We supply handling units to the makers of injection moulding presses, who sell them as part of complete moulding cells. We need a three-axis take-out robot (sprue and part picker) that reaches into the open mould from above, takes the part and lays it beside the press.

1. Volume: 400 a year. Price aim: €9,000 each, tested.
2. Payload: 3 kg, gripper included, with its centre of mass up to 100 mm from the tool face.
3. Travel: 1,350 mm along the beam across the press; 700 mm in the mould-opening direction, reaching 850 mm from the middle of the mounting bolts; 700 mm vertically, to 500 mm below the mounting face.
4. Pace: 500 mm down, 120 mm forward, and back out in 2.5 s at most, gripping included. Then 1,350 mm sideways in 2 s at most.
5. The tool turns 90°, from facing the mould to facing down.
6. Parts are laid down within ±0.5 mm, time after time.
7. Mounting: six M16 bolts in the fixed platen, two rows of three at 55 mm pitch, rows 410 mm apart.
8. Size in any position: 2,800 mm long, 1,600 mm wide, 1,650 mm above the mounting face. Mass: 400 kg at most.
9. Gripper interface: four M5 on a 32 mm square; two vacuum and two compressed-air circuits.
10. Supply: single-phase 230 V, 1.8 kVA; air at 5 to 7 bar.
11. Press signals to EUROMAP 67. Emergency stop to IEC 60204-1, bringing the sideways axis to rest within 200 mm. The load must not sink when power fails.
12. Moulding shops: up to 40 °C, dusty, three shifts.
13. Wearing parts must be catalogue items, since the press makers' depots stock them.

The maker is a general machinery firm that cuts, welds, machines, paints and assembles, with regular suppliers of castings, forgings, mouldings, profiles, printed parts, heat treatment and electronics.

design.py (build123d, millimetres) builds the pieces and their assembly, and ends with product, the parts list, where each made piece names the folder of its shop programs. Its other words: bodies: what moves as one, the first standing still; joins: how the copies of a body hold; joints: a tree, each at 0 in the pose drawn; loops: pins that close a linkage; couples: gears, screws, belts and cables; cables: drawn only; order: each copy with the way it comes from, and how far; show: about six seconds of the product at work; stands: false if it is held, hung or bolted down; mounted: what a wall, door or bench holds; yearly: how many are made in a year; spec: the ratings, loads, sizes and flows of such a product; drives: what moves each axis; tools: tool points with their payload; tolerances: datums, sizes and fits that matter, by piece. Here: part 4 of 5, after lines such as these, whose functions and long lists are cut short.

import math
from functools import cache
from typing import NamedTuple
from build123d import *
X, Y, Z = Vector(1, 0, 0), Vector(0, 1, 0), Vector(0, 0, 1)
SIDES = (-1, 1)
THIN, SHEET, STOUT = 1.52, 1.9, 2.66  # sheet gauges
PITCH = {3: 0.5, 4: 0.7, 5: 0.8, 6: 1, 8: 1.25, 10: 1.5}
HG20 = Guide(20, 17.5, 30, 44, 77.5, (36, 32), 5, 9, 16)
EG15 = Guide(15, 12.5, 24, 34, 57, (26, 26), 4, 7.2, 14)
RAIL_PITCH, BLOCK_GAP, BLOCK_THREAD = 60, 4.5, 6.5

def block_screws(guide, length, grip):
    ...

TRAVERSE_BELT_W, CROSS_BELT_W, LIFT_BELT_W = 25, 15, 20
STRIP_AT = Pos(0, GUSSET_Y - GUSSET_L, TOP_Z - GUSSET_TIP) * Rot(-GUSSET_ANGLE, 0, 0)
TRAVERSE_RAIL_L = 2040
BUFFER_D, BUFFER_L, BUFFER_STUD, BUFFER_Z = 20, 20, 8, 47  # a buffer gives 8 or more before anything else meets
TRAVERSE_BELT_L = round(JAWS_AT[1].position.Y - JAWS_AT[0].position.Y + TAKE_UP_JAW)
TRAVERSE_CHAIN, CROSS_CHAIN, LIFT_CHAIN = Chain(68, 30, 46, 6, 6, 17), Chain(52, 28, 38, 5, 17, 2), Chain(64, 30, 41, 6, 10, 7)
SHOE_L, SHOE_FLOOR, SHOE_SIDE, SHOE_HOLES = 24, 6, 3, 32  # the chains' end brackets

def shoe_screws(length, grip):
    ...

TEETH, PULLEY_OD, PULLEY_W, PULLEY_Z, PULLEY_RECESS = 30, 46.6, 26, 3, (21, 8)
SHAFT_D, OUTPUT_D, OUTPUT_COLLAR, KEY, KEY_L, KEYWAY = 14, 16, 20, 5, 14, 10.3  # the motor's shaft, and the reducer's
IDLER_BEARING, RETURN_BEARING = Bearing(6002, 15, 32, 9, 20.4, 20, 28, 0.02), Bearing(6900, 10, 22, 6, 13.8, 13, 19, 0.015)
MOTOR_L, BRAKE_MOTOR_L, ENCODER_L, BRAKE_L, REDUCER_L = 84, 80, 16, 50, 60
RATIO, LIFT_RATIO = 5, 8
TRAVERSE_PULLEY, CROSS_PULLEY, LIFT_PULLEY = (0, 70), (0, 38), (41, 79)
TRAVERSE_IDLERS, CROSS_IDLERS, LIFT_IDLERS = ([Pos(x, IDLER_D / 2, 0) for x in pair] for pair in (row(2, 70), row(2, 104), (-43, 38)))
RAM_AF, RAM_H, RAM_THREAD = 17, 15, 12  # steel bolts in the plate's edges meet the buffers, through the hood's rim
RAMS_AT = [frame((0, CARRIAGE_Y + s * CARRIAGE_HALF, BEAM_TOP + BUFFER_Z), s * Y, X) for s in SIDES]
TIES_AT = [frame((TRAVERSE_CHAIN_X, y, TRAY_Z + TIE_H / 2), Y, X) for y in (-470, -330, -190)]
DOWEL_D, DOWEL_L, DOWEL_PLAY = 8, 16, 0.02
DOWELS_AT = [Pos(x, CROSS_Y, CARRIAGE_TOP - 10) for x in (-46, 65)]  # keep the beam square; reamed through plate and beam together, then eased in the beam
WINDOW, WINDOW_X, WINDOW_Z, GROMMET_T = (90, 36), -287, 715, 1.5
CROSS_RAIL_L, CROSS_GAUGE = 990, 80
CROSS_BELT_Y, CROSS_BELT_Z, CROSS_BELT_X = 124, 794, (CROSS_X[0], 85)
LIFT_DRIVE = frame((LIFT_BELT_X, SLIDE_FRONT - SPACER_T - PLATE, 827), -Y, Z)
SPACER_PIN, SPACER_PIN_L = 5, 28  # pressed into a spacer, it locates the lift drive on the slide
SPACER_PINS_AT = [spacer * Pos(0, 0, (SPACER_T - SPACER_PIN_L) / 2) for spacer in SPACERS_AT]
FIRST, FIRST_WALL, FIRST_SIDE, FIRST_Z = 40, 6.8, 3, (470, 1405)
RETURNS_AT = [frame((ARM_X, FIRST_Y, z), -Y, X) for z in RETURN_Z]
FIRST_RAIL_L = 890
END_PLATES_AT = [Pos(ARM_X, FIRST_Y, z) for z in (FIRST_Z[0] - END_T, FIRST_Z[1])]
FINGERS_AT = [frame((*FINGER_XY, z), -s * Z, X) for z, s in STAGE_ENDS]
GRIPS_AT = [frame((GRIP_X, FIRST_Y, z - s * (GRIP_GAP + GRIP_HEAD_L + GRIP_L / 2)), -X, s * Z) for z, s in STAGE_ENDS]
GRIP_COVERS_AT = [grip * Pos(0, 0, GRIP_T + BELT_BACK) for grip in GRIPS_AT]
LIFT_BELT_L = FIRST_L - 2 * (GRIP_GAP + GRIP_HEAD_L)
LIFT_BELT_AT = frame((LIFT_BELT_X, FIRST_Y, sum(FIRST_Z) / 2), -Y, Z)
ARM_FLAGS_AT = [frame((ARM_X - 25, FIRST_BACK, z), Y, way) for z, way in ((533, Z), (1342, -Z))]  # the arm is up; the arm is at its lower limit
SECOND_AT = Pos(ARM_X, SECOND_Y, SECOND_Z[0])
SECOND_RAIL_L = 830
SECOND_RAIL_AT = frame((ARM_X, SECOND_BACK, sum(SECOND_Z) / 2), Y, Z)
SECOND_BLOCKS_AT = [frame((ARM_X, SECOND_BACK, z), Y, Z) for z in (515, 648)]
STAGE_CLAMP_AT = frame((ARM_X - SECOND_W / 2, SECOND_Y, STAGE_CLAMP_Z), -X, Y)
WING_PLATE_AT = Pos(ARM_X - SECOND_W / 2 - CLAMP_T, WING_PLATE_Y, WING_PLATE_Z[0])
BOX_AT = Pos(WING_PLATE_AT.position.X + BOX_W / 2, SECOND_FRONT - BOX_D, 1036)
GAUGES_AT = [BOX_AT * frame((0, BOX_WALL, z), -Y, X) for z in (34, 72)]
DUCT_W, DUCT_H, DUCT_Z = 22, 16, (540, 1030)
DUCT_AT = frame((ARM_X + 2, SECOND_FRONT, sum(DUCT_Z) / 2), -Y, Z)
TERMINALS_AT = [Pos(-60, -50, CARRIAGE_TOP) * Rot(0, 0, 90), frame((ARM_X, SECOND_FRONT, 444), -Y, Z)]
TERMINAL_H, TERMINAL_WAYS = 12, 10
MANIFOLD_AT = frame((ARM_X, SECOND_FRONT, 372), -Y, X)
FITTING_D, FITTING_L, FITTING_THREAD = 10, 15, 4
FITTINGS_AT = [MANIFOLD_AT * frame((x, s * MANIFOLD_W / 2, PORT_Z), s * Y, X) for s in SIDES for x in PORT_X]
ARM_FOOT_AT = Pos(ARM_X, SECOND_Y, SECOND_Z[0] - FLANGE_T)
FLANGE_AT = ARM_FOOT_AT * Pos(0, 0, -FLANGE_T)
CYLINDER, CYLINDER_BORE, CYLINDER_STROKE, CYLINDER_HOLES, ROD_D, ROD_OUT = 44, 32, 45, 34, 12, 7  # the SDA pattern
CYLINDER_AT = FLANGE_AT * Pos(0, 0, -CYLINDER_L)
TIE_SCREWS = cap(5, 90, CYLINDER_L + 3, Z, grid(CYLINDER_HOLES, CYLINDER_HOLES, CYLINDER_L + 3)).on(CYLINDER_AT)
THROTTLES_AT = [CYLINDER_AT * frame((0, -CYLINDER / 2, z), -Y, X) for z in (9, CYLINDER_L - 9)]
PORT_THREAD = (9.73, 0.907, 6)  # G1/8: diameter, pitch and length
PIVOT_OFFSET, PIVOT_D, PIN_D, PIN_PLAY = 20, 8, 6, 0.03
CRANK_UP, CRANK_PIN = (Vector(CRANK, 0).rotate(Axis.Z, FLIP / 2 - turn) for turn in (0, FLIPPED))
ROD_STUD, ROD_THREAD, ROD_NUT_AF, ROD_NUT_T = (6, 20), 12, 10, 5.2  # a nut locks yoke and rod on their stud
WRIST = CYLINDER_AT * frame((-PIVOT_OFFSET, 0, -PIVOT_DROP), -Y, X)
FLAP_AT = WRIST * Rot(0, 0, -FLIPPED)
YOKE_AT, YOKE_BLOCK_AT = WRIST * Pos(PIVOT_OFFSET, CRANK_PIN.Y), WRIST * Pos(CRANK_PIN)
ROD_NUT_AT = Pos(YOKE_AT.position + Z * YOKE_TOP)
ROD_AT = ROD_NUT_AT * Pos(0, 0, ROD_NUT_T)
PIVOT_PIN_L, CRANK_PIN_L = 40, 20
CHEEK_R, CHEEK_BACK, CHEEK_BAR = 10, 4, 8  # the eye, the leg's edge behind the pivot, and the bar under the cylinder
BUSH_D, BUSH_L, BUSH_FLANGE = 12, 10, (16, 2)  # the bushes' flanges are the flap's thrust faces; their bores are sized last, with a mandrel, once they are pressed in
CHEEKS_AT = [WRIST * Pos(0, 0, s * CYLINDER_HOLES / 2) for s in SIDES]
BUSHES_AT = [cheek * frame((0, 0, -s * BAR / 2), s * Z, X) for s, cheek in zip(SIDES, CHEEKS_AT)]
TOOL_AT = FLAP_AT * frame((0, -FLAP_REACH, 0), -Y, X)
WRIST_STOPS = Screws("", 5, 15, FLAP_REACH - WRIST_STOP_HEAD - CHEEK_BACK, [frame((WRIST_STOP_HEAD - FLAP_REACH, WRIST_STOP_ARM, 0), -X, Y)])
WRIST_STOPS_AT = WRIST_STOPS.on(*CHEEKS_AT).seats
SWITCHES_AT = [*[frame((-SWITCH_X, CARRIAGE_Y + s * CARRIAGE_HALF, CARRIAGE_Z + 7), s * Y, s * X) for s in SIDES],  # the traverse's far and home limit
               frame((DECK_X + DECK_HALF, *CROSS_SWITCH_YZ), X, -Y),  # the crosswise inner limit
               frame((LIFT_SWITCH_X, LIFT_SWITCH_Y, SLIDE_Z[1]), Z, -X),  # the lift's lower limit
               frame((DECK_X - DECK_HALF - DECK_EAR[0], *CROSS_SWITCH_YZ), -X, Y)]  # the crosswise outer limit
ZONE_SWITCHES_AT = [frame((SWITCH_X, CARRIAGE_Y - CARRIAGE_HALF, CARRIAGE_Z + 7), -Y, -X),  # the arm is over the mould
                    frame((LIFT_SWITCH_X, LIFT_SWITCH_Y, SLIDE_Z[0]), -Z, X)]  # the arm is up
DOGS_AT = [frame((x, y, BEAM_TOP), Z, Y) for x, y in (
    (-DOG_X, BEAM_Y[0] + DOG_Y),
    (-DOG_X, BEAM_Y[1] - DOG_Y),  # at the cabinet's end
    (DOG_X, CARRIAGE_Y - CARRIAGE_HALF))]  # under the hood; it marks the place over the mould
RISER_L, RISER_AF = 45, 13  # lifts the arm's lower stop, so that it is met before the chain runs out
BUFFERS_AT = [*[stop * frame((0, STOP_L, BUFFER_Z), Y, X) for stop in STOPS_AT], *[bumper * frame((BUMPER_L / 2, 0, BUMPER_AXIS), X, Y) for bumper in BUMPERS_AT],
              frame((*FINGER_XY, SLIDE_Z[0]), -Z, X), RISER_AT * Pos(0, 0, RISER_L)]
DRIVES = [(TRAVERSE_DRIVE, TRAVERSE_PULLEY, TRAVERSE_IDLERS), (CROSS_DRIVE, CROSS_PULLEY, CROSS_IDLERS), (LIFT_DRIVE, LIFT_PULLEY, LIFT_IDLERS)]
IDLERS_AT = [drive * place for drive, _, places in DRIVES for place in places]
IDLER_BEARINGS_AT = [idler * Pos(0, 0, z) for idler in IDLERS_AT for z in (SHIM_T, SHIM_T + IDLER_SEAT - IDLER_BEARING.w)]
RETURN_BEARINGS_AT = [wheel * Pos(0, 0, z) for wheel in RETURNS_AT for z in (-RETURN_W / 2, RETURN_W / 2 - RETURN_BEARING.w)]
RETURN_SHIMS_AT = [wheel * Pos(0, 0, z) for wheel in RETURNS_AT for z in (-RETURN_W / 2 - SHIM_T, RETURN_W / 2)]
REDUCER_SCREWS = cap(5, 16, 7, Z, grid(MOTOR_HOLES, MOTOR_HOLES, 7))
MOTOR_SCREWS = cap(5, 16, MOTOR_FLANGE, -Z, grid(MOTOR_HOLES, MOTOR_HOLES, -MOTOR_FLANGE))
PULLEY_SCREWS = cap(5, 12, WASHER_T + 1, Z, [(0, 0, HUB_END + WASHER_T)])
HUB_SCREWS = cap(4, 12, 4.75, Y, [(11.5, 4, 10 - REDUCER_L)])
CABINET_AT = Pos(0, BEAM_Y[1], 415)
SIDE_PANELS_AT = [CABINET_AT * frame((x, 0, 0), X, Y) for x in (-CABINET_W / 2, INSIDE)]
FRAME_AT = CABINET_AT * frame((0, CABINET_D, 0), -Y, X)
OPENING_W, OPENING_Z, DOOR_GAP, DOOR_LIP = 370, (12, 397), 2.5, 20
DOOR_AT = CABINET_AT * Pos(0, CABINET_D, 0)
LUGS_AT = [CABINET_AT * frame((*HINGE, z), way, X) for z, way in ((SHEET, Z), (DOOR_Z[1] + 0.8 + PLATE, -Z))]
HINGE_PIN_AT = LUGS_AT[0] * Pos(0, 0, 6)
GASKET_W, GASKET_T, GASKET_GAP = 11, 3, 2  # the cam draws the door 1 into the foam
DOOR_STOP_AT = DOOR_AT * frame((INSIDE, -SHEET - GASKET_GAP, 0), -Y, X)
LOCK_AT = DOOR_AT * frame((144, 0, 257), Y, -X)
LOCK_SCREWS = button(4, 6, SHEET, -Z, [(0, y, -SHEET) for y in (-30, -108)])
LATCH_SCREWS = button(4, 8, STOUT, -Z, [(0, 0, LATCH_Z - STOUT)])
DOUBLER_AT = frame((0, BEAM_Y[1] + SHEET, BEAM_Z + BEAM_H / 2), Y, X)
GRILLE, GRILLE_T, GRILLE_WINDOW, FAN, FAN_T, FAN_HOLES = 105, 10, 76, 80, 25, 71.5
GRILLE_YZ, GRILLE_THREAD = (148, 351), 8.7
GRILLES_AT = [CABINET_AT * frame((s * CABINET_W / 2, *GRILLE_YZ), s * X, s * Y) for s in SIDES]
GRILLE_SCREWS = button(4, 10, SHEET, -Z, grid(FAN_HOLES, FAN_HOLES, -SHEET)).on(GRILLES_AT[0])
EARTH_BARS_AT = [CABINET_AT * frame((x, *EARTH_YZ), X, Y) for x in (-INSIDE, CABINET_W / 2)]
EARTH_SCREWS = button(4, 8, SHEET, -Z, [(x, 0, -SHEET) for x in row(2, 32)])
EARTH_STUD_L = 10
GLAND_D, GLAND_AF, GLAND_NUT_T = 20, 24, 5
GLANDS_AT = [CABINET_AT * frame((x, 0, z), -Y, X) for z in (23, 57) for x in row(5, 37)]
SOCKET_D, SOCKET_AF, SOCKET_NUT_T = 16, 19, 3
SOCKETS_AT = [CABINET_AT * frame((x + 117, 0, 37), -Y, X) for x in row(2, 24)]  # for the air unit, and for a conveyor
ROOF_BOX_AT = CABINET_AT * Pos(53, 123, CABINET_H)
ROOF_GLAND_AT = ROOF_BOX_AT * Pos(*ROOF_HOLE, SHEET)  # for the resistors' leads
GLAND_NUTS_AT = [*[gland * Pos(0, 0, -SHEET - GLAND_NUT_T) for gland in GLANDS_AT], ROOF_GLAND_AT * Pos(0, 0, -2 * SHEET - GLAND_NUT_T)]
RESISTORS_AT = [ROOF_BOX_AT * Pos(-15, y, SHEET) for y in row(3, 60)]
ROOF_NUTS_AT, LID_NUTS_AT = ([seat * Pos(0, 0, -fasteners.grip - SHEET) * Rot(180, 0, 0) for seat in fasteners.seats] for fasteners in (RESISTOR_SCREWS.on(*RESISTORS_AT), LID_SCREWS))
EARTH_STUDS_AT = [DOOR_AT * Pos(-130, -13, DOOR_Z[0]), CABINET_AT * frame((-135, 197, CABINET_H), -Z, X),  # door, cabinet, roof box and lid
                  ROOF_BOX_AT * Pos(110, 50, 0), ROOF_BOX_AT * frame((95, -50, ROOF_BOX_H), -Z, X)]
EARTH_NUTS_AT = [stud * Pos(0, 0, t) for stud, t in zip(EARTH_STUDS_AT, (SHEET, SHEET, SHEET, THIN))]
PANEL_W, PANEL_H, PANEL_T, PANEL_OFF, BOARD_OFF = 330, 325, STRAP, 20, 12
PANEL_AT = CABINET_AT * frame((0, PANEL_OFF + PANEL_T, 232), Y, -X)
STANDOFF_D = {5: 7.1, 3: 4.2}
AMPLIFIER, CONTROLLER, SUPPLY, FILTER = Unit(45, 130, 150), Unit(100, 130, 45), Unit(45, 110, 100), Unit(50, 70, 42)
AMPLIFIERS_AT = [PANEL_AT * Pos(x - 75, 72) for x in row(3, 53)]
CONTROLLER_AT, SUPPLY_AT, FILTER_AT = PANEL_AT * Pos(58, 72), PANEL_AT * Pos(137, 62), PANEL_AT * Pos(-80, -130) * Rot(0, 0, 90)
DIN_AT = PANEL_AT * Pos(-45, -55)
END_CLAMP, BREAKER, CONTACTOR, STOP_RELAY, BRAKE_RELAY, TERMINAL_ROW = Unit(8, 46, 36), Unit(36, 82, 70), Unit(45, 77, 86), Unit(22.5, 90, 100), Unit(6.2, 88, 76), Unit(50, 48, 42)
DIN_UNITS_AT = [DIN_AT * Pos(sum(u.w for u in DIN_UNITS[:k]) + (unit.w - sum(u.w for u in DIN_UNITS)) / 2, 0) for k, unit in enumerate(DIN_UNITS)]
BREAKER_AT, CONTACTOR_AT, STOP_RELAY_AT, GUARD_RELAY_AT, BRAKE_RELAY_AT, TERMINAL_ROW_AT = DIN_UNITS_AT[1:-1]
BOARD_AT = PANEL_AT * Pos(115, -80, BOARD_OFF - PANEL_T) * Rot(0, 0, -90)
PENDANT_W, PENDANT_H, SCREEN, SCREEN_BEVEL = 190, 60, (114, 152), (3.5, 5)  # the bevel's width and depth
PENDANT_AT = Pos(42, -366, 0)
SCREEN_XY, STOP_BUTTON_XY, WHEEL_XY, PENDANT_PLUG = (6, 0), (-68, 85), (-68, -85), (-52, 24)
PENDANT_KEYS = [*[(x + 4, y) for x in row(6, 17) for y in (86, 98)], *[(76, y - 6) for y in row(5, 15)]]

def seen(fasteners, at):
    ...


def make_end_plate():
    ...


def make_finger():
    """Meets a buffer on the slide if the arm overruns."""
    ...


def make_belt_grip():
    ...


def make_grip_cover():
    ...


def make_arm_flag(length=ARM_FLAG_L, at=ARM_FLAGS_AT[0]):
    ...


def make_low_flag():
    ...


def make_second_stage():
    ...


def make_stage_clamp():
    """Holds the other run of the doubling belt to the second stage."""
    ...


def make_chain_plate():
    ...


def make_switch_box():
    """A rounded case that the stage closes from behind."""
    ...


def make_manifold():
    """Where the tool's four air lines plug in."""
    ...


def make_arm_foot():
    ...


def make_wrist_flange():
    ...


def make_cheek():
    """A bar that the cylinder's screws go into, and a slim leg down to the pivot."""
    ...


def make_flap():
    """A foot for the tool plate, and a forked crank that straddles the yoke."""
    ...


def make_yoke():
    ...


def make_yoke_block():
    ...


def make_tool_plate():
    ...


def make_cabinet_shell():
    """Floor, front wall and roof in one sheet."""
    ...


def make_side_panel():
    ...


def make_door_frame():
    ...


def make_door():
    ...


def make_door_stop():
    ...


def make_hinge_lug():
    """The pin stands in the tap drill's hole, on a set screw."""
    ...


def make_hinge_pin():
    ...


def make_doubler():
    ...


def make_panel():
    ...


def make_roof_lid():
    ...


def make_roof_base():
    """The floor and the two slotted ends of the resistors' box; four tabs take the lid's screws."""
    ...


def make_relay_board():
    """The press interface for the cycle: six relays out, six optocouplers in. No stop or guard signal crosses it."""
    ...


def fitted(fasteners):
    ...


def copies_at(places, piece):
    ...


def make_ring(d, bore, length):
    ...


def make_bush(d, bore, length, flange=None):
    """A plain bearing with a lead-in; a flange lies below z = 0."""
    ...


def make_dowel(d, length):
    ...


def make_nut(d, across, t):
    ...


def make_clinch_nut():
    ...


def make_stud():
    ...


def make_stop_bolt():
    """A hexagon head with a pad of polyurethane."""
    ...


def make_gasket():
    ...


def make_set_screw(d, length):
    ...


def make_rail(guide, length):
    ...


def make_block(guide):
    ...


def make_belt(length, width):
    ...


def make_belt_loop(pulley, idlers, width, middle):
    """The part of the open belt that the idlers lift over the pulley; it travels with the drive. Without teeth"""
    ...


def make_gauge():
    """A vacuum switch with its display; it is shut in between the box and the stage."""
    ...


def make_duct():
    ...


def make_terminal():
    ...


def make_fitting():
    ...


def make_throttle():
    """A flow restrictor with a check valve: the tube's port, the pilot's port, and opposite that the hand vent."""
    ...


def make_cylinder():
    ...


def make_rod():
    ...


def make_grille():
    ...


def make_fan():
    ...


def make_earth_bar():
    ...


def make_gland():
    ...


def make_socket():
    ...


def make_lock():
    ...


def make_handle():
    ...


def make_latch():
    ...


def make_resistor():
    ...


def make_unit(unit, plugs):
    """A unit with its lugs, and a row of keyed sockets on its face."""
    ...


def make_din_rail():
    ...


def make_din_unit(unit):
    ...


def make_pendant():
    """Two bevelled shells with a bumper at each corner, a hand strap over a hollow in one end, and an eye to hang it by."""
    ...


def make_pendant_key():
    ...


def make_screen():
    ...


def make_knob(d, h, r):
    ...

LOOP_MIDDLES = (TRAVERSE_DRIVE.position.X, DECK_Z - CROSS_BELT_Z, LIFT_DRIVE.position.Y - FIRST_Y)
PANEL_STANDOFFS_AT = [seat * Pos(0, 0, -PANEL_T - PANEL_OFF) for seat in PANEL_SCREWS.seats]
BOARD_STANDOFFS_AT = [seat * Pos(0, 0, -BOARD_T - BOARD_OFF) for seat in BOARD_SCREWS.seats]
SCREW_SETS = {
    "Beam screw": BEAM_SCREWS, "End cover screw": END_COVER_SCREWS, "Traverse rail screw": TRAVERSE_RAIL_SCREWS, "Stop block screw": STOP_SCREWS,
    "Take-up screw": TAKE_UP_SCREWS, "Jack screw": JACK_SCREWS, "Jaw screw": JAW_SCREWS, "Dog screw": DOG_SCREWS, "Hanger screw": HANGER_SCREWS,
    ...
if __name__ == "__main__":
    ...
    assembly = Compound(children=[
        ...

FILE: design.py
        *copies_at(END_PLATES_AT, make_end_plate()),  # End plate
        *copies_at(FINGERS_AT, make_finger()),  # Stop finger
        *copies_at(GRIPS_AT, make_belt_grip()),  # Belt grip
        *copies_at(GRIP_COVERS_AT, make_grip_cover()),  # Grip cover
        LIFT_BELT_AT * make_belt(LIFT_BELT_L, LIFT_BELT_W),  # Lift belt-1
        LIFT_DRIVE * make_belt_loop(LIFT_PULLEY, LIFT_IDLERS, LIFT_BELT_W, LOOP_MIDDLES[2]),  # Lift belt loop-1
        ARM_FLAGS_AT[0] * make_arm_flag(),  # Arm flag-1
        ARM_FLAGS_AT[1] * make_low_flag(),  # Low flag-1
        SECOND_AT * make_second_stage(),  # Second stage-1
        SECOND_RAIL_AT * make_rail(EG15, SECOND_RAIL_L),  # Second rail-1
        *copies_at(SECOND_BLOCKS_AT, make_block(EG15)),  # Second block
        STAGE_CLAMP_AT * make_stage_clamp(),  # Stage clamp-1
        WING_PLATE_AT * make_chain_plate(),  # Chain plate-1
        BOX_AT * make_switch_box(),  # Switch box-1
        *copies_at(GAUGES_AT, make_gauge()),  # Vacuum switch
        DUCT_AT * make_duct(),  # Duct-1
        *copies_at(TERMINALS_AT, make_terminal()),  # Sensor terminal
        MANIFOLD_AT * make_manifold(),  # Manifold-1
        *copies_at(FITTINGS_AT, make_fitting()),  # Push fitting
        ARM_FOOT_AT * make_arm_foot(),  # Arm foot-1
        FLANGE_AT * make_wrist_flange(),  # Wrist flange-1
        CYLINDER_AT * make_cylinder(),  # Cylinder-1
        ROD_AT * make_rod(),  # Piston rod-1
        *copies_at(THROTTLES_AT, make_throttle()),  # Throttle
        *copies_at(CHEEKS_AT, make_cheek()),  # Cheek
        *copies_at(BUSHES_AT, make_bush(BUSH_D, PIVOT_D + PIN_PLAY, BUSH_L, BUSH_FLANGE)),  # Bush
        FLAP_AT * make_flap(),  # Flap-1
        WRIST * Pos(0, 0, -PIVOT_PIN_L / 2) * make_dowel(PIVOT_D, PIVOT_PIN_L),  # Pivot pin-1
        ROD_NUT_AT * Pos(0, 0, (ROD_NUT_T + ROD_STUD[1]) / 2) * make_set_screw(*ROD_STUD),  # Rod stud-1
        ROD_NUT_AT * make_nut(ROD_STUD[0], ROD_NUT_AF, ROD_NUT_T),  # Rod nut-1
        YOKE_AT * make_yoke(),  # Yoke-1
        YOKE_BLOCK_AT * make_yoke_block(),  # Yoke block-1

        WRIST * Pos(CRANK_PIN - Z * CRANK_PIN_L / 2) * make_dowel(PIN_D, CRANK_PIN_L),  # Crank pin-1
        TOOL_AT * make_tool_plate(),  # Tool plate-1
        *copies_at(WRIST_STOPS_AT, make_stop_bolt()),  # Wrist stop screw
        *copies_at([seat * Pos(0, 0, -WRIST_STOPS.grip) for seat in WRIST_STOPS_AT], make_nut(5, 8, 2.5)),  # Wrist stop nut
        CABINET_AT * make_cabinet_shell(),  # Cabinet shell-1
        *copies_at(SIDE_PANELS_AT, make_side_panel()),  # Side panel
        FRAME_AT * make_door_frame(),  # Door frame-1
        DOOR_STOP_AT * make_door_stop(),  # Door stop-1
        DOOR_STOP_AT * make_gasket(),  # Door gasket-1
        *copies_at(LUGS_AT, make_hinge_lug()),  # Hinge lug
        HINGE_PIN_AT * make_hinge_pin(),  # Hinge pin-1
        *copies_at([lug * Rot(180, 0, 0) for lug in LUGS_AT], make_set_screw(8, 6)),  # Hinge screw
        DOOR_AT * make_door(),  # Door-1
        *copies_at(EARTH_STUDS_AT, make_stud()),  # Earth stud
        *copies_at(EARTH_NUTS_AT, make_nut(4, 7, 3.2)),  # Earth nut
        *copies_at([*ROOF_NUTS_AT, *LID_NUTS_AT], make_clinch_nut()),  # Clinch nut
        LOCK_AT * make_lock(),  # Lock-1
        LOCK_AT * make_handle(),  # Lock handle-1
        LOCK_AT * make_latch(),  # Lock cam-1
        DOUBLER_AT * make_doubler(),  # Doubler-1
        *copies_at(GRILLES_AT, make_grille()),  # Grille
        GRILLES_AT[1] * make_fan(),  # Fan-1
        EARTH_BARS_AT[1] * make_earth_bar(),  # Earth bar-1
        *copies_at([*GLANDS_AT, ROOF_GLAND_AT], make_gland()),  # Gland
        *copies_at(GLAND_NUTS_AT, make_nut(GLAND_D, GLAND_AF, GLAND_NUT_T)),  # Gland nut
        *copies_at(SOCKETS_AT, make_socket()),  # Panel socket
        *copies_at([at * Pos(0, 0, -SHEET - SOCKET_NUT_T) for at in SOCKETS_AT], make_nut(SOCKET_D, SOCKET_AF, SOCKET_NUT_T)),  # Socket nut
        ROOF_BOX_AT * make_roof_base(),  # Roof box-1
        ROOF_BOX_AT * make_roof_lid(),  # Roof lid-1
        *copies_at(RESISTORS_AT, make_resistor()),  # Braking resistor
        *copies_at(PANEL_STANDOFFS_AT, make_ring(STANDOFF_D[5], 5, PANEL_OFF)),  # Panel standoff
        PANEL_AT * make_panel(),  # Panel-1
        *copies_at(AMPLIFIERS_AT, make_unit(AMPLIFIER, 4)),  # Servo drive
        CONTROLLER_AT * make_unit(CONTROLLER, 5),  # Main board-1
        SUPPLY_AT * make_unit(SUPPLY, 2),  # Power supply-1
        FILTER_AT * make_unit(FILTER, 2),  # Mains filter-1
        DIN_AT * make_din_rail(),  # Mounting rail-1
        BREAKER_AT * make_din_unit(BREAKER),  # Breaker-1
        CONTACTOR_AT * make_din_unit(CONTACTOR),  # Contactor-1
        STOP_RELAY_AT * make_din_unit(STOP_RELAY),  # Stop relay-1
        GUARD_RELAY_AT * make_din_unit(STOP_RELAY),  # Guard relay-1
        BRAKE_RELAY_AT * make_din_unit(BRAKE_RELAY),  # Brake relay-1
        *copies_at([DIN_UNITS_AT[0], DIN_UNITS_AT[-1]], make_din_unit(END_CLAMP)),  # End clamp
        TERMINAL_ROW_AT * make_din_unit(TERMINAL_ROW),  # Terminal row-1
        *copies_at(BOARD_STANDOFFS_AT, make_ring(STANDOFF_D[3], 3, BOARD_OFF)),  # Board standoff
        BOARD_AT * make_relay_board(),  # Relay board-1
        PENDANT_AT * make_pendant(),  # Pendant-1
        PENDANT_AT * Pos(*SCREEN_XY, PENDANT_H - SCREEN_BEVEL[1]) * make_screen(),  # Pendant screen-1
        PENDANT_AT * Pos(*STOP_BUTTON_XY, PENDANT_H + 5) * make_knob(32, 13, 6),  # Stop button-1
        *copies_at([PENDANT_AT * Pos(x, y, PENDANT_H) for x, y in PENDANT_KEYS], make_pendant_key()),  # Pendant key
        *fitted(SCREW_SETS["Beam screw"]),  # Beam screw
        *fitted(SCREW_SETS["End cover screw"]),  # End cover screw
        *fitted(SCREW_SETS["Traverse rail screw"]),  # Traverse rail screw
        *fitted(SCREW_SETS["Stop block screw"]),  # Stop block screw
        *fitted(SCREW_SETS["Take-up screw"]),  # Take-up screw
        *fitted(SCREW_SETS["Jack screw"]),  # Jack screw
        *fitted(SCREW_SETS["Jaw screw"]),  # Jaw screw
        *fitted(SCREW_SETS["Dog screw"]),  # Dog screw
        *fitted(SCREW_SETS["Hanger screw"]),  # Hanger screw
        *fitted(SCREW_SETS["Tray screw"]),  # Tray screw
        *fitted(SCREW_SETS["Tray chain screw"]),  # Tray chain screw
        *fitted(SCREW_SETS["Traverse block screw"]),  # Traverse block screw
        *fitted(SCREW_SETS["Motor plate screw"]),  # Motor plate screw
        *fitted(SCREW_SETS["Carriage chain screw"]),  # Carriage chain screw
        *fitted(SCREW_SETS["Regulator screw"]),  # Regulator screw
        *fitted(SCREW_SETS["Hood screw"]),  # Hood screw
        *fitted(SCREW_SETS["Switch screw"]),  # Switch screw
        *fitted(SCREW_SETS["Reducer screw"]),  # Reducer screw
        *fitted(SCREW_SETS["Motor screw"]),  # Motor screw
        *fitted(SCREW_SETS["Hub screw"]),  # Hub screw
        *fitted(SCREW_SETS["Pulley screw"]),  # Pulley screw
        *fitted(SCREW_SETS["Idler screw"]),  # Idler screw
        *fitted(SCREW_SETS["Root screw"]),  # Root screw
        *fitted(SCREW_SETS["Cross rail screw"]),  # Cross rail screw
        *fitted(SCREW_SETS["Buffer block screw"]),  # Buffer block screw
        *fitted(SCREW_SETS["Anchor screw"]),  # Anchor screw
        *fitted(SCREW_SETS["Cross jack screw"]),  # Cross jack screw
        *fitted(SCREW_SETS["Short clamp screw"]),  # Short clamp screw
        *fitted(SCREW_SETS["Cross tray screw"]),  # Cross tray screw
        *fitted(SCREW_SETS["Cross chain screw"]),  # Cross chain screw
        *fitted(SCREW_SETS["Cross block screw"]),  # Cross block screw
        *fitted(SCREW_SETS["Striker screw"]),  # Striker screw
        *fitted(SCREW_SETS["Deck screw"]),  # Deck screw
        *fitted(SCREW_SETS["Valve screw"]),  # Valve screw
        *fitted(SCREW_SETS["Ejector screw"]),  # Ejector screw
        *fitted(SCREW_SETS["Valve cover screw"]),  # Valve cover screw
        *fitted(SCREW_SETS["Step screw"]),  # Step screw
        *fitted(SCREW_SETS["Step chain screw"]),  # Step chain screw
        *fitted(SCREW_SETS["Spacer screw"]),  # Spacer screw
        *fitted(SCREW_SETS["Lift cover screw"]),  # Lift cover screw
        *fitted(SCREW_SETS["Post screw"]),  # Post screw
        *fitted(SCREW_SETS["Post chain screw"]),  # Post chain screw
        *fitted(SCREW_SETS["Slide clamp screw"]),  # Slide clamp screw
        *fitted(SCREW_SETS["Long clamp screw"]),  # Long clamp screw
        *fitted(SCREW_SETS["First block screw"]),  # First block screw
        *fitted(SCREW_SETS["First rail screw"]),  # First rail screw
        *fitted(SCREW_SETS["End plate screw"]),  # End plate screw
        *fitted(SCREW_SETS["Tension screw"]),  # Tension screw
        *fitted(SCREW_SETS["Finger screw"]),  # Finger screw
        *fitted(SCREW_SETS["Grip screw"]),  # Grip screw
        *fitted(SCREW_SETS["Grip cover screw"]),  # Grip cover screw
        *fitted(SCREW_SETS["Arm flag screw"]),  # Arm flag screw
        *fitted(SCREW_SETS["Second block screw"]),  # Second block screw
        *fitted(SCREW_SETS["Second rail screw"]),  # Second rail screw
        *fitted(SCREW_SETS["Stage clamp screw"]),  # Stage clamp screw
        *fitted(SCREW_SETS["Plate chain screw"]),  # Plate chain screw
        *fitted(SCREW_SETS["Box screw"]),  # Box screw
        *fitted(SCREW_SETS["Duct screw"]),  # Duct screw
        *fitted(SCREW_SETS["Terminal screw"]),  # Terminal screw
        *fitted(SCREW_SETS["Manifold screw"]),  # Manifold screw
        *fitted(SCREW_SETS["Arm foot screw"]),  # Arm foot screw
        *fitted(SCREW_SETS["Flange screw"]),  # Flange screw
        *fitted(SCREW_SETS["Tie screw"]),  # Tie screw
        *fitted(SCREW_SETS["Tool plate screw"]),  # Tool plate screw
        *fitted(SCREW_SETS["Cabinet screw"]),  # Cabinet screw
        *fitted(SCREW_SETS["Grille screw"]),  # Grille screw
        *fitted(SCREW_SETS["Fan screw"]),  # Fan screw
        *fitted(SCREW_SETS["Earth screw"]),  # Earth screw
        *fitted(SCREW_SETS["Lock screw"]),  # Lock screw
        *fitted(SCREW_SETS["Cam screw"]),  # Cam screw
        *fitted(SCREW_SETS["Resistor screw"]),  # Resistor screw
        *fitted(SCREW_SETS["Lid screw"]),  # Lid screw
        *fitted(SCREW_SETS["Panel screw"]),  # Panel screw
        *fitted(SCREW_SETS["Unit screw"]),  # Unit screw
        *fitted(SCREW_SETS["Mounting rail screw"]),  # Mounting rail screw
        *fitted(SCREW_SETS["Board screw"]),  # Board screw
        *fitted(SCREW_SETS["End anchor screw"]),  # End anchor screw
        *fitted(SCREW_SETS["Cross flag screw"]),  # Cross flag screw
        *fitted(SCREW_SETS["Outer flag screw"]),  # Outer flag screw
        *fitted(SCREW_SETS["Chain plate screw"]),  # Chain plate screw
        *fitted(SCREW_SETS["Bond screw"]),  # Bond screw
        *fitted(SCREW_SETS["Anchor cover screw"]),  # Anchor cover screw
    ])


# ================================================================ pieces
STEEL, SHEET_STEEL, ALLOY, PROFILE, CUTTING_STEEL = "mild steel S235", "steel DC01", "aluminium 6061-T6", "aluminium 6063-T6", "free-cutting steel 11SMnPb30"
MADE = {  # material and finish: piece and count
    (STEEL, "white paint"): {"Foot": 1, "Column": 2, "Top plate": 1, "Gusset": 2, "Gusset strip": 1, "Beam": 1, "Beam plug": 2, "End cover": 1, "Hanger": 3, "Cross beam": 1,
                             "Cross cap": 1, "Jack lug": 1, "Hinge lug": 2},
    ("structural steel S355", "#20262c paint"): {"Chain post": 1},
    (STEEL, "#8d8880 steel"): {"Rail pad": 2, "End pad": 2},
    (STEEL, "zinc steel"): {"Stop block": 2, "Take-up": 2, "Jaw plate": 2, "Cross flag": 1, "Outer flag": 1, "Yoke": 1, "Doubler": 1, "Grip cover": 2, "Arm flag": 1, "Low flag": 1,
                            "Hinge pin": 1, "Limit dog": len(DOGS_AT), "Anchor cover": 1, "Panel": 1},
    ("phosphor bronze", "bronze"): {"Yoke block": 1},
    (CUTTING_STEEL, "blackened steel"): {"Idler shaft": 6, "Tension pin": 1},
    (SHEET_STEEL, "white paint"): {"Cross tray": 1, "Cabinet shell": 1, "Side panel": 2, "Door frame": 1, "Door stop": 1, "Door": 1},
    (SHEET_STEEL, "#cfd2d3 paint"): {"Tray": 1},
    (SHEET_STEEL, "#3f4d58 paint"): {"Roof box": 1, "Roof lid": 1},
    (SHEET_STEEL, "#20262c paint"): {"Chain step": 1, "Chain plate": 1},
    (ALLOY, "aluminium"): {"Carriage plate": 1, "Traverse motor plate": 1, "Idler": 6, "Buffer block": 2, "Belt anchor": 1, "Cross take-up": 1, "Short clamp": 1, "Slide plate": 1,
                           "Striker": 1, "Cross motor plate": 1, "Spacer": 2, "Lift motor plate": 1, "Slide clamp": 1, "Long clamp": 2, "Return wheel": 2, "End plate": 2,
                           "Stop finger": 2, "Belt grip": 2, "Stage clamp": 1, "Manifold": 1, "Arm foot": 1, "Wrist flange": 1, "Cheek": 2},
    (ALLOY, "black anodised aluminium"): {"Tool plate": 1, "Flap": 1},
    (PROFILE, "aluminium"): {"First stage": 1, "Second stage": 1},
    ("ABS", "white plastic"): {"Hood": 1, "Valve cover": 1, "Lift cover": 1},
    ("PA12", "white plastic"): {"Switch box": 1},
    ("FR4", "green plastic"): {"Relay board": 1},
}
PIECES = {name: {"folder": name.lower().replace(" ", "_").replace("-", "_"), "material": material, "finish": finish} for (material, finish), names in MADE.items() for name in names}
PIECES["Valve cover"]["inside"] = "black plastic"
COUNT = {name: count for names in MADE.values() for name, count in names.items()}


def xyz(vector):
    return [round(v, 3) for v in Vector(vector)]


def thread(d, start, end, male=False):
    return {"male": male, "d": d, "pitch": PITCH.get(d, 1.5), "from": xyz(start), "to": xyz(end)}


def threads_for(fasteners, depth):
    return [thread(fasteners.d, *[(seat * Pos(0, 0, -fasteners.grip - z)).position for z in (0, depth)]) for seat in fasteners.seats]


def buy(name, count, bought, material=None, finish=None, grams=None, threads=None):
    COUNT[name] = count
    PIECES[name] = {key: value for key, value in (("bought", bought), ("material", material), ("finish", finish), ("grams", grams), ("threads", threads)) if value}


PIECES["Cheek"]["threads"] = threads_for(WRIST_STOPS, CHEEK_BACK + CHEEK_R) + threads_for(TIE_SCREWS._replace(seats=seen(TIE_SCREWS, CHEEKS_AT[0])[1::2]), CHEEK_BAR)
for name, fasteners in SCREW_SETS.items():
    buy(name, len(fasteners.seats), f"{fasteners.standard} M{fasteners.d}x{fasteners.length}")
for name, count, size, guide, length, per_metre, block_grams in (("Traverse", 2, "HGH20CA", HG20, TRAVERSE_RAIL_L, 2210, 300), ("Cross", 2, "EGH15CA", EG15, CROSS_RAIL_L, 1250, 150),
                                                                 ("First", 1, "EGH15CA", EG15, FIRST_RAIL_L, 1250, 150), ("Second", 1, "EGH15CA", EG15, SECOND_RAIL_L, 1250, 150)):
    title = f"profile rail linear guide {size} x {length}, two blocks"
    buy(f"{name} rail", count, title, "bearing steel 100Cr6", "steel", round(per_metre * length / 1000))
    buy(f"{name} block", 2 * count, title, "bearing steel 100Cr6", "steel", block_grams, threads_for(block_screws(guide, 0, 0), BLOCK_THREAD))
for name, width, length in (("Traverse", TRAVERSE_BELT_W, TRAVERSE_BELT_L), ("Cross", CROSS_BELT_W, CROSS_BELT_X[1] - CROSS_BELT_X[0]), ("Lift", LIFT_BELT_W, LIFT_BELT_L)):
    title = f"open toothed belt HTD 5M x {width}, polyurethane with high-flex steel cords"
    buy(f"{name} belt", 1, title, "TPU", "#39454f rubber", round(0.004 * width * length))
    buy(f"{name} belt loop", 1, title, "TPU", "#39454f rubber", round(0.6 * width))
buy("Doubling belt", 1, "open toothed belt HTD 5M x 20, polyurethane with high-flex steel cords", "TPU", "#39454f rubber", 120)
for name, chain, grams in (("Traverse", TRAVERSE_CHAIN, 1300), ("Cross", CROSS_CHAIN, 710), ("Lift", LIFT_CHAIN, 750)):
    title = f"cable chain {chain.width} x {chain.height}, {chain.bend + chain.fixed + chain.moving - 1} links, with end brackets"
    buy(f"{name} chain", 1, title, "PA6-GF30", "#22292f plastic", grams)
    buy(f"{name} chain end", 2, title, "PA6-GF30", "#22292f plastic", 20, threads_for(shoe_screws(0, 0), SHOE_FLOOR))
SERVO = "AC servo motor 230 V 400 W, 3000 rpm, 1.27 Nm, 17-bit encoder"
for names, count, title, cap_grams in ((("Motor", "Encoder", "Motor shaft"), 2, SERVO, 100), (("Lift motor", "Brake and encoder", "Lift motor shaft"), 1, SERVO + ", 24 V holding brake", 520)):
    buy(names[0], count, title, "aluminium A380", "aluminium", 950)
    buy(names[1], count, title, "aluminium A380", "black paint", cap_grams)
    buy(names[2], count, title, "steel C45", "steel", 130)
for name, count, ratio in (("Reducer", 2, RATIO), ("Lift reducer", 1, LIFT_RATIO)):
    title = f"planetary reducer, size 60, {ratio}:1, shaft {OUTPUT_D}, for 1,500 N radial load"
    buy(name, count, title, ALLOY, "aluminium", 900, threads_for(REDUCER_SCREWS, 11) + threads_for(MOTOR_SCREWS.on(Pos(0, 0, -REDUCER_L)), 11))
    buy(f"{name} input", count, title, "steel C45", "steel", 190, threads_for(HUB_SCREWS, 10))
    buy(f"{name} output", count, title, "steel C45", "steel", 150, threads_for(PULLEY_SCREWS, 12))
buy("Pulley", 3, f"timing pulley HTD {TEETH}-5M-25, bore {OUTPUT_D} H7 with keyway", "aluminium 7075-T6", "aluminium", 95)
buy("Key", 3, f"parallel key DIN 6885 A {KEY}x{KEY}x{KEY_L}", "steel C45", "steel", 3)
buy("End washer", 3, "large washer 5.3 x 20 x 2", STEEL, "zinc steel", 5)
for name in ("Idler inner ring", "Idler outer ring"):
    buy(name, len(IDLER_BEARINGS_AT), f"BEARING {IDLER_BEARING.number}")
for name in ("Inner ring", "Outer ring"):
    buy(name, len(RETURN_BEARINGS_AT), f"BEARING {RETURN_BEARING.number}")
buy("Idler shim", len(IDLERS_AT), "spacer ring 15 x 20 x 2", STEEL, "steel", 2)
buy("Idler sleeve", len(IDLERS_AT), "spacer ring 15 x 20 x 8", STEEL, "steel", 8)
buy("Idler washer", len(IDLERS_AT), "thick washer DIN 7349, 8.4 x 21 x 4", STEEL, "zinc steel", 9)
buy("Shim", len(RETURN_SHIMS_AT), "spacer ring 10 x 13 x 2", STEEL, "steel", 1)
buy("Return sleeve", len(RETURNS_AT), "spacer ring 10 x 13 x 10", STEEL, "steel", 4)
buy("Return pin", 1, f"ISO2338 {RETURN_BEARING.bore}x{FIRST}")
buy("Spacer pin", len(SPACER_PINS_AT), f"ISO2338 {SPACER_PIN}x{SPACER_PIN_L}")
buy("Root dowel", len(DOWELS_AT), f"ISO2338 {DOWEL_D}x{DOWEL_L}")
buy("Grommet", 1, f"oval push-in grommet {WINDOW[0]} x {WINDOW[1]}", "rubber EPDM", "black rubber", 5)
buy("Buffer riser", 1, f"hexagon spacer M6 x {RISER_L}, male and female", STEEL, "zinc steel", 50,
    [thread(6, (0, 0, 0), (0, 0, -BUFFER_STUD), True), thread(6, (0, 0, RISER_L), (0, 0, RISER_L - BUFFER_STUD - 2))])
buy("Buffer", len(BUFFERS_AT), f"polyurethane buffer {BUFFER_D} x {BUFFER_L}, 90 Shore A, with M6 stud", "TPU", "#d9a03c plastic", 11, [thread(6, (0, 0, 0), (0, 0, -BUFFER_STUD), True)])
buy("Carriage striker", len(RAMS_AT), f"hardened rest button DIN 6320, M8 x {RAM_H}", "steel C45", "blackened steel", 33, [thread(8, (0, 0, 0), (0, 0, -RAM_THREAD), True)])
buy("Cable tie", len(TIES_AT), "cable tie 4.8", "PA6", "white plastic", 1)
buy("Filter regulator", 1, "air filter regulator G1/4, 0 to 10 bar, with lockable dump valve, gauge, drain and pressure switch", "aluminium A380", "light grey paint", 420)
buy("Limit switch", len(SWITCHES_AT), "flush inductive proximity switch 17 x 17, 5 mm, 24 V, normally closed", "PBT-GF30", "#d8262b plastic", 25)
buy("Zone switch", len(ZONE_SWITCHES_AT), "flush inductive proximity switch 17 x 17, 5 mm, 24 V, normally open", "PBT-GF30", "#6e6a66 plastic", 25)
buy("Valve island", 1, "valve island, five 5/2 solenoid valves 24 V 1 W, with a CAN bus node and twelve sensor inputs", "aluminium A380", "light grey paint", 380)
buy("Ejector", 2, "vacuum ejector, 30 l/min", "PBT-GF30", "black plastic", 30)
buy("Vacuum switch", 2, "digital vacuum switch 30 x 30, 24 V", "ABS", "#1d2329 plastic", 40)
buy("Duct", 1, f"cable duct {DUCT_W} x {DUCT_H}", "PVC", "white plastic", 80)
buy("Sensor terminal", 2, f"terminal strip, {TERMINAL_WAYS} ways, 24 V", "PA6", "#3f9d6b plastic", 15)
buy("Push fitting", len(FITTINGS_AT), "push-in fitting M5", "brass C360", "nickel", 6, [thread(5, (0, 0, 0), (0, 0, -FITTING_THREAD), True)])
PORT = {"d": PORT_THREAD[0], "pitch": PORT_THREAD[1]}
buy("Throttle", 2, "one-way flow restrictor G1/8, with pilot-operated check valve and hand vent", "brass C360", "nickel", 50, [thread(5, (0, 0, 0), (0, 0, -PORT_THREAD[2]), True) | PORT])
AIR_CYLINDER = f"compact air cylinder, bore {CYLINDER_BORE}, stroke {CYLINDER_STROKE}, with rubber cushions and two magnetic switches"
buy("Cylinder", 1, AIR_CYLINDER, PROFILE, "aluminium", 250, [thread(5, *[(CYLINDER_AT.inverse() * port * Pos(0, 0, -z)).position for z in (0, PORT_THREAD[2] + 2)]) | PORT for port in THROTTLES_AT])
buy("Piston rod", 1, AIR_CYLINDER, "steel C45", "chrome", 100, [thread(ROD_STUD[0], (0, 0, 0), (0, 0, ROD_THREAD))])
buy("Rod stud", 1, f"ISO4026 M{ROD_STUD[0]}x{ROD_STUD[1]}")
buy("Rod nut", 1, f"ISO4032 M{ROD_STUD[0]}")
buy("Bush", 2, f"sintered bronze flanged bush {PIVOT_D} x {BUSH_D} x {BUSH_L}, oil filled; bore sized to {PIVOT_D + PIN_PLAY:g} after pressing", "sintered bronze", "bronze", 5)
for name, d, length, grams in (("Pivot pin", PIVOT_D, PIVOT_PIN_L, 16), ("Crank pin", PIN_D, CRANK_PIN_L, 4)):
    buy(name, 1, f"hardened and ground dowel pin ISO 8734, {d} x {length}", "bearing steel 100Cr6", "steel", grams)
buy("Wrist stop screw", len(WRIST_STOPS_AT), f"stop bolt M5 x {WRIST_STOPS.length} with a polyurethane pad", "steel C45", "blackened steel", 4, [thread(5, (0, 0, 0), (0, 0, -WRIST_STOPS.length), True)])
buy("Wrist stop nut", len(WRIST_STOPS_AT), "ISO4035 M5")
buy("Earth stud", len(EARTH_STUDS_AT), f"STUD M4x{EARTH_STUD_L}")
buy("Earth nut", len(EARTH_NUTS_AT), "ISO4032 M4")
buy("Door gasket", 1, f"self-adhesive foam strip {GASKET_W} x {GASKET_T}", "foam", "black rubber", 1)
buy("Clinch nut", len(ROOF_NUTS_AT + LID_NUTS_AT), "CLINCH M4")
buy("Hinge screw", 2, "ISO4026 M8x6")
LOCK = "swing-handle cabinet lock with key cylinder and ramped cam"
buy("Lock", 1, LOCK, "zinc", "black paint", 130, threads_for(LOCK_SCREWS, 5))
buy("Lock handle", 1, LOCK, "zinc", "black paint", 100, threads_for(LATCH_SCREWS, 9))
buy("Lock cam", 1, LOCK, STEEL, "zinc steel", 20)
buy("Grille", 2, f"louvred filter grille {GRILLE} x {GRILLE}", "ABS", "#d5d5d0 plastic", 60, threads_for(GRILLE_SCREWS.on(GRILLES_AT[0].inverse()), GRILLE_THREAD))
buy("Fan", 1, "fan 80 x 25, 24 V 2 W", "PBT-GF30", "black plastic", 80)
buy("Earth bar", 1, "earth terminal bar, two ways", "brass C360", "nickel", 40, threads_for(EARTH_SCREWS, 8))
buy("Gland", len(GLAND_NUTS_AT), "cable gland M20x1.5", "PA6", "black plastic", 9, [thread(GLAND_D, (0, 0, 0), (0, 0, -9), True)])
buy("Gland nut", len(GLAND_NUTS_AT), "lock nut M20x1.5", "PA6", "black plastic", 2, [thread(GLAND_D, (0, 0, 0), (0, 0, GLAND_NUT_T))])
buy("Panel socket", 2, "M12 panel socket, five poles, 24 V", "brass C360", "nickel", 18, [thread(SOCKET_D, (0, 0, 0), (0, 0, -8), True)])
buy("Socket nut", 2, "lock nut M16x1.5", "brass C360", "nickel", 3, [thread(SOCKET_D, (0, 0, 0), (0, 0, SOCKET_NUT_T))])
buy("Braking resistor", 3, "braking resistor 50 ohm 100 W, aluminium clad, with thermal cut-out", PROFILE, "aluminium", 260)
buy("Panel standoff", 4, f"STANDOFF M5x{PANEL_OFF}")
buy("Board standoff", 4, f"STANDOFF M3x{BOARD_OFF}")
buy("Servo drive", 3, "servo drive 230 V 400 W, 2.8 A, 8.4 A peak, with control supply, safe torque off, dynamic braking and brake output", "ABS V0", "#2d3136 plastic", 950)
buy("Main board", 1, "three-axis motion controller 24 V 8 W, cased", SHEET_STEEL, "grey paint", 500)
buy("Power supply", 1, "power supply 230 V to 24 V 5 A", ALLOY, "aluminium", 600)
buy("Mains filter", 1, "mains filter 250 V 10 A", SHEET_STEEL, "zinc steel", 240)
buy("Mounting rail", 1, "top-hat rail 35 x 7.5, EN 60715", STEEL, "zinc steel", 68)
buy("End clamp", 2, "snap-on end clamp with steel claws, for top-hat rail", "PA6", "#8b9096 plastic", 9)
buy("Breaker", 1, "circuit breaker, two poles, 230 V C10", "PA6", "#e4e4e0 plastic", 220)
buy("Contactor", 1, "contactor 230 V 12 A with mirror contact, coil 24 V", "PA6", "#5b6066 plastic", 330)
for name in ("Stop relay", "Guard relay"):
    buy(name, 1, "two-channel safety relay 24 V, three safety contacts 6 A, off-delayed 0.3 s, and one instant signal contact", "PA6", "#e3c322 plastic", 180)
buy("Brake relay", 1, "rail relay 6 A with suppressor, coil 24 V", "PA6", "#3f9d6b plastic", 35)
buy("Terminal row", 1, "row of rail terminals 2.5 mm2, with earth", "PA6", "#8b9096 plastic", 90)
PENDANT = "teach pendant 24 V, 7.5 inch touch screen, emergency stop with four break contacts"
buy("Pendant", 1, PENDANT, "ABS", "#1f2226 plastic", 1100)
buy("Pendant screen", 1, PENDANT, "glass", "#98a2aa plastic", 85)
buy("Stop button", 1, PENDANT, "PA6", "#d8262b plastic", 11)
buy("Pendant key", len(PENDANT_KEYS), PENDANT, "ABS", "#9aa0a6 plastic", 0.2)


def the(*names):
    """Copies by name: "Idler" is all of them, "Idler 3-4" the third and fourth."""
    found = []
    for name in names:
        piece, _, span = name.rpartition(" ") if name[-1].isdigit() else (name, "", f"1-{COUNT[name]}")
        numbers = [int(n) for n in span.split("-")]
        found += [f"{piece}-{n}" for n in range(numbers[0], numbers[-1] + 1)]
    return found


def share(name, k, each=1):
    """The k-th group of a piece's copies."""
    return f"{name} {k * each + 1}-{(k + 1) * each}"


# ================================================================ order of assembly
def put(way, travel, *names):
    return [{"put": [copy for name in names for copy in ([name] if name[0] == "@" else the(name))], "from": xyz(way), "travel": travel}]


def round_corner(name, *moves):
    """Screws that come in from the side before they turn in."""
    return [{"put": [copy], "path": [xyz(move) for move in moves]} for copy in the(name)]


def first(*names):
    return [{"put": the(*names)}]


def threaded(*names):
    return [{"put": the(*names), "in_place": "threaded"}]


def screw_in(*names):
    """A step for each way that the screws point."""
    steps = []
    for name in names:
        ways = {}
        for copy in the(name):
            piece, _, number = copy.rpartition("-")
            ways.setdefault(tuple(xyz(SCREW_SETS[piece].seats[int(number) - 1].z_axis.direction)), []).append(copy)
        steps += [{"put": copies, "from": list(way), "travel": SCREW_SETS[piece].length + 30} for way, copies in ways.items()]
    return steps


def aside(name, way, travel, steps):
    """Built on the bench, then put in as one."""
    return [{"group": name, "steps": steps}, *put(way, travel, "@" + name)]


AXES = ("traverse", "crosswise", "lift")
MOTOR_PARTS = [(f"Motor {k}", f"Encoder {k}", f"Motor shaft {k}") for k in (1, 2)] + [("Lift motor", "Brake and encoder", "Lift motor shaft")]

REDUCER_PARTS = [(f"Reducer {k}", f"Reducer input {k}", f"Reducer output {k}") for k in (1, 2)] + [("Lift reducer", "Lift reducer input", "Lift reducer output")]
WHEELS = [f"Idler {n + 1}" for n in range(len(IDLERS_AT))] + [f"Return wheel {n + 1}" for n in range(len(RETURNS_AT))]


def rings(n):
    """A wheel's inner rings, its outer rings and the sleeve between them."""
    k = n - len(IDLERS_AT)
    names = ("Idler inner ring", "Idler outer ring", "Idler sleeve") if k < 0 else ("Inner ring", "Outer ring", "Return sleeve")
    return [share(name, n if k < 0 else k, each) for name, each in zip(names, (2, 2, 1))]


def wheel_steps(n, way):
    inner, outer, sleeve = rings(n)
    bearings = [[{"put": list(pair), "from": xyz(s * way), "travel": 20}] for s, pair in zip(SIDES, zip(the(inner), the(outer)))]
    return first(WHEELS[n]) + bearings[0] + put(way, 40, sleeve) + bearings[1]


def drive_steps(k, plate, *on_bare_plate):
    way = DRIVES[k][0].z_axis.direction
    steps = [*first(plate), *on_bare_plate, *put(-way, 50, *REDUCER_PARTS[k]), *screw_in(share("Reducer screw", k, 4))]
    for n in (2 * k, 2 * k + 1):
        steps += aside(f"idler {n + 1}", way, 50, wheel_steps(n, way) + put(way, 50, share("Idler shaft", n)) + put(-way, 20, share("Idler shim", n)))
        steps += put(-way, 10, share("Idler washer", n)) + screw_in(share("Idler screw", n))
    return [*steps, *put(DRIVES[k][0].x_axis.direction, 10, share("Key", k)),
            *put(way, 40, share("Pulley", k)), *put(way, 20, share("End washer", k)), *screw_in(share("Pulley screw", k)),
            *put(-way, 50, *MOTOR_PARTS[k]), *screw_in(share("Motor screw", k, 4), share("Hub screw", k))]


PEDESTAL_STEPS = [*first("Foot"), *put(Z, 50, "Column"), *put(-Y, 50, "Gusset"), *put(-STRIP_AT.z_axis.direction, 50, "Gusset strip"), *put(Z, 50, "Top plate"),
                  *put(X, 40, "Filter regulator"), *screw_in("Regulator screw")]
BEAM_STEPS = [
    *aside("beam", Z, 100, [*first("Beam"), *put(-Y, 30, "Beam plug 1"), *put(Y, 30, "Beam plug 2"), *put(Z, 30, "Rail pad"), *put(Z, 30, "End pad")]),
    *round_corner("Beam screw 1-5", -Z * 40, -X * 100), *round_corner("Beam screw 6-10", -Z * 40, X * 100),
    *put(-Y, 20, "End cover"), *screw_in("End cover screw"), *put(Z, 30, "Traverse rail"), *screw_in("Traverse rail screw"), *put(Y, 620, "Traverse block"),
    *put(Z, 40, "Limit dog"), *screw_in("Dog screw"), *put(Z, 60, "Stop block"), *screw_in("Stop block screw"), *put(Z, 60, "Take-up"), *screw_in("Take-up screw", "Jack screw"),
    *put(Y, 30, "Buffer 1"), *put(-Y, 30, "Buffer 2"), *put(X, 30, "Hanger"), *screw_in("Hanger screw"), *put(Z, 60, "Tray"), *screw_in("Tray screw"),
    *put(Z, 50, "Traverse chain end 1"), *screw_in("Tray chain screw"), {"put": the("Cable tie"), "in_place": "tied"}]
CARRIAGE_STEPS = [
    *aside("carriage", Z, 60, [*first("Carriage plate"), *put(Z, 30, "Root dowel"), *put(-Z, 40, "Traverse chain end 2"), *screw_in("Carriage chain screw")]), *screw_in("Traverse block screw"),
    *aside("traverse drive", Z, 120, drive_steps(0, "Traverse motor plate")), *screw_in("Motor plate screw"), *threaded("Traverse belt", "Traverse belt loop"),
    *put(Z, 30, "Jaw plate"), *screw_in("Jaw screw"), *put(-Y, 120, "Traverse chain"), *put(Z, 120, "Sensor terminal 1"), *screw_in("Terminal screw 1-2"),
    *put(-Y, 30, "Limit switch 1", "Zone switch 1", "Carriage striker 1"), *put(Y, 30, "Limit switch 2", "Carriage striker 2"), *screw_in("Switch screw 1-4", "Switch screw 11-12"),
    # The upper rail is tightened against its shoulder. The lower one stays snug until the slide has been run along it.
    *aside("cross beam", Z, 150, [*first("Cross beam"), *put(-X, 20, "Cross cap"), *put(Z, 20, "Jack lug"), *put(Y, 20, "Grommet"), *put(-Y, 30, "Cross rail"), *screw_in("Cross rail screw"), *put(-Y, 40, "Buffer block 1"),
                                  *screw_in("Buffer block screw 1-2"), *put(-X, 30, "Buffer 3"), *put(Z, 30, "Cross flag"), *screw_in("Cross flag screw")]),
    *screw_in("Root screw"), *put(-Z, 50, "Cross tray"), *screw_in("Cross tray screw"), *put(Z, 50, "Cross chain end 1"), *screw_in("Cross chain screw")]
SLIDE_STEPS = [
    *aside("slide", -X, 300, [
        *first("Slide plate"), *put(Y, 30, "Cross block"), *screw_in("Cross block screw"), *put(-Y, 30, "First block"), *screw_in("First block screw"),
        *put(Y, 30, "Striker"), *screw_in("Striker screw"), *put(-Z, 30, "Buffer 5", "Zone switch 2"), *put(Z, 30, "Buffer riser", "Limit switch 4"), *put(Z, 30, "Buffer 6"),
        *screw_in("Switch screw 7-8", "Switch screw 13-14"),
        *aside("crosswise drive", Y, 80, [*drive_steps(1, "Cross motor plate"), *put(-Z, 40, "Chain step"), *screw_in("Step screw"), *put(Z, 50, "Cross chain end 2"),
                                          *screw_in("Step chain screw"), *put(Z, 80, "Valve island", "Ejector"), *screw_in("Valve screw", "Ejector screw"),
                                          *put(X, 30, "Limit switch 3"), *put(-X, 30, "Limit switch 5"), *screw_in("Switch screw 5-6", "Switch screw 9-10")]),
        *screw_in("Deck screw")]),
    *aside("outer buffer", -Y, 40, [*first("Buffer block 2"), *put(X, 30, "Buffer 4")]), *screw_in("Buffer block screw 3-4"),
    *put(Y, 20, "Belt anchor"), *put(Z, 40, "Cross take-up"), *screw_in("End anchor screw", "Anchor screw", "Cross jack screw"),
    *threaded("Cross belt", "Cross belt loop"), *put(Y, 30, "Short clamp"), *put(-Y, 15, "Anchor cover"), *screw_in("Short clamp screw", "Anchor cover screw"),
    *put(Z, 40, "Outer flag"), *screw_in("Outer flag screw"),
    *[step for k in range(2) for step in aside(f"spacer {k + 1}", -Y, 30, first(share("Spacer", k)) + put(-Y, 30, share("Spacer pin", k)))],
    *aside("lift drive", -Y, 300, [*drive_steps(2, "Lift motor plate", *put(Z, 40, "Chain post"), *screw_in("Post screw")), *put(-Y, 50, "Lift chain end 1"), *screw_in("Post chain screw")]),
    *screw_in("Spacer screw"), *put(-X, 120, "Cross chain"), *put(Y, 150, "Valve cover"), *screw_in("Valve cover screw"), *put(Z, 250, "Hood"), *screw_in("Hood screw")]
WRIST_STEPS = [
    *first("Cylinder", "Piston rod"), *aside("yoke", -Z, 20, [*first("Yoke"), *put(Z, 20, "Rod stud"), *put(Z, 20, "Rod nut")]),
    *put(X, 30, "Yoke block"), *put(-X, 60, "Flap"), *put(-Y, 30, "Crank pin"),
    *[step for k, way in ((0, Y), (1, -Y)) for step in aside(f"cheek {k + 1}", way, 30, [*first(share("Cheek", k)), *put(-way, 20, share("Bush", k))])],
    *put(-Y, 50, "Pivot pin"), *put(Z, 20, "Wrist flange"), *screw_in("Tie screw"), *put(-Y, 30, "Throttle"),
    *[step for k, seat in enumerate(WRIST_STOPS_AT) for step in put(seat.z_axis.direction, 10, share("Wrist stop nut", k)) + put(seat.z_axis.direction, 30, share("Wrist stop screw", k))],
    *put(TOOL_AT.z_axis.direction, 20, "Tool plate"), *screw_in("Tool plate screw")]
ARM_STEPS = [
    *aside("first stage", Z, 520, [
        *first("First stage"), *put(-Y, 30, "Second block"), *screw_in("Second block screw"),
        *[step for k, s in enumerate(SIDES) for step in aside(f"return wheel {k + 1}", s * Z, 80, wheel_steps(len(IDLERS_AT) + k, -Y)) + put(X, 50, share("Shim", k, 2))],
        *put(-Y, 60, "Tension pin"), *put(Y, 60, "Return pin"), *put(Y, 30, "First rail"), *screw_in("First rail screw"), *put(Y, 10, "Low flag"), *screw_in("Arm flag screw 3-4")]),
    *put(-X, 30, "Arm flag"), *screw_in("Arm flag screw 1-2"),
    *put(X, 40, "Slide clamp"), *screw_in("Slide clamp screw"), *threaded("Doubling belt"), *put(X, 30, "Long clamp 1"), *screw_in("Long clamp screw 1-8"),
    *aside("second stage", Z, 1100, [*first("Second stage"), *put(Y, 30, "Second rail"), *screw_in("Second rail screw"), *put(-Y, 30, "Duct", "Sensor terminal 2", "Manifold"),
                                     *screw_in("Duct screw", "Terminal screw 3-4", "Manifold screw"), *put(Z, 10, "Push fitting 5-8"), *put(-Z, 30, "Push fitting 1-4")]),
    *[step for k, s in enumerate(SIDES) for step in aside(f"arm end {k + 1}", s * Z, 80, [*first(share("End plate", k)), *put(-s * Z, 20, share("Stop finger", k), share("Belt grip", k)),
                                                                                         *screw_in(share("Finger screw", k), share("Grip screw", k, 2))])],
    *screw_in("End plate screw", "Tension screw"), *threaded("Lift belt", "Lift belt loop"), *put(-X, 20, "Grip cover"), *screw_in("Grip cover screw"),
    *put(-Y, 70, "Stage clamp"), *screw_in("Stage clamp screw"), *put(-X, 10, "Long clamp 2"), *screw_in("Long clamp screw 9-16"),
    *aside("chain plate", -Y, 120, [*first("Chain plate"), *put(Y, 50, "Lift chain end 2"), *screw_in("Plate chain screw")]), *screw_in("Chain plate screw"),
    *put(Z, 150, "Lift chain"), *aside("switch box", -Y, 80, [*first("Switch box"), *put(Y, 40, "Vacuum switch")]), *screw_in("Box screw"),
    *put(-Y, 120, "Lift cover"), *screw_in("Lift cover screw"), *put(-Z, 20, "Arm foot"), *screw_in("Arm foot screw"), *aside("wrist", -Z, 30, WRIST_STEPS),
    *round_corner("Flange screw 1-2", -Z * 18, -X * 60), *round_corner("Flange screw 3-4", -Z * 18, X * 60)]
RAIL_UNITS = ("End clamp 1", "Breaker", "Contactor", "Stop relay", "Guard relay", "Brake relay", "Terminal row", "End clamp 2")
PANEL_STEPS = [
    *first("Panel"), *put(-Y, 20, "Board standoff"), *put(Y, 30, "Servo drive", "Main board", "Power supply", "Mains filter", "Mounting rail", "Relay board"),
    *screw_in("Unit screw", "Mounting rail screw", "Board screw"), *[step for unit in RAIL_UNITS for step in put(Y, 30, unit)]]
CABINET_STEPS = [
    *aside("cabinet", Y, 60, [*first("Cabinet shell"), *round_corner("Clinch nut 1-6", -Z * 60, Y * 300), *put(Z, 20, "Earth stud 2"), *round_corner("Earth nut 2", -Z * 60, Y * 300),
                              *put(-X, 50, "Hinge lug 1"), *aside("upper lug", -X, 50, [*first("Hinge lug 2"), *put(Z, 20, "Hinge screw 2")]),
                              *put(-X, 30, "Side panel 1"), *put(X, 30, "Side panel 2"), *put(Y, 30, "Door stop"), *put(Y, 30, "Door frame"), *put(Y, 30, "Door gasket"),
                              *put(-Y, 30, "Panel standoff"), *put(-Y, 30, "Gland 1-10"), *round_corner("Gland nut 1-10", Y * 40, Z * 60, Y * 300),
                              *put(-Y, 30, "Panel socket"), *put(Y, 320, "Socket nut"),
                              *put(-X, 20, "Grille 1"), *put(X, 20, "Grille 2", "Earth bar"), *put(-X, 30, "Fan"),
                              *screw_in("Grille screw", "Fan screw", "Earth screw")]),
    *put(Y, 320, "Doubler"), *screw_in("Cabinet screw", "Bond screw"),
    *aside("roof box", Z, 30, [*first("Roof box"), *put(-Z, 20, "Earth stud 3"), *put(Z, 70, "Earth nut 3"),
                               *[step for n, nut in enumerate(LID_NUTS_AT, len(ROOF_NUTS_AT))
                                 for step in round_corner(share("Clinch nut", n), nut.z_axis.direction * 12, Y * (ROOF_BOX_AT.position - nut.position).Y / 2, Z * 100)]]),
    *put(Z, 70, "Braking resistor"), *screw_in("Resistor screw"),
    *put(Z, 70, "Gland 11"), *round_corner("Gland nut 11", -Z * 30, Vector(-40, 0, -40), Y * 300),
    *aside("roof lid", Z, 70, [*first("Roof lid"), *put(Z, 20, "Earth stud 4"), *put(-Z, 70, "Earth nut 4")]), *screw_in("Lid screw"),
    *aside("panel", Y, 320, PANEL_STEPS), *screw_in("Panel screw"),
    {"group": "door", "steps": [*first("Door"), *put(-Z, 20, "Earth stud 1"), *put(Z, 20, "Earth nut 1"), *put(Y, 20, "Lock", "Lock handle"), *screw_in("Lock screw"), *put(-Y, 20, "Lock cam"), *screw_in("Cam screw")]},
    {"put": ["@door"], "turn": {"at": xyz(DOOR_AT.position + X * OPENING_W / 2), "axis": [0, 0, -1], "angle": 6}, "path": [[-15, 1.6, 0], [0, 80, 0]]},
    *put(-Z, 440, "Hinge pin"), *put(-Z, 20, "Hinge screw 1"), *put(Z, 30, "Pendant", "Pendant screen", "Stop button", "Pendant key")]


# ================================================================ links and joints
def drive_parts(k):
    """What of a drive stands still on its carriage."""
    return [*MOTOR_PARTS[k][:2], REDUCER_PARTS[k][0], *[share(name, k, 4) for name in ("Reducer screw", "Motor screw", "Idler inner ring")],
            *[share(name, k, 2) for name in ("Idler shaft", "Idler screw", "Idler washer", "Idler sleeve", "Idler shim")]]


BODIES = {
    "frame": the("Foot"),
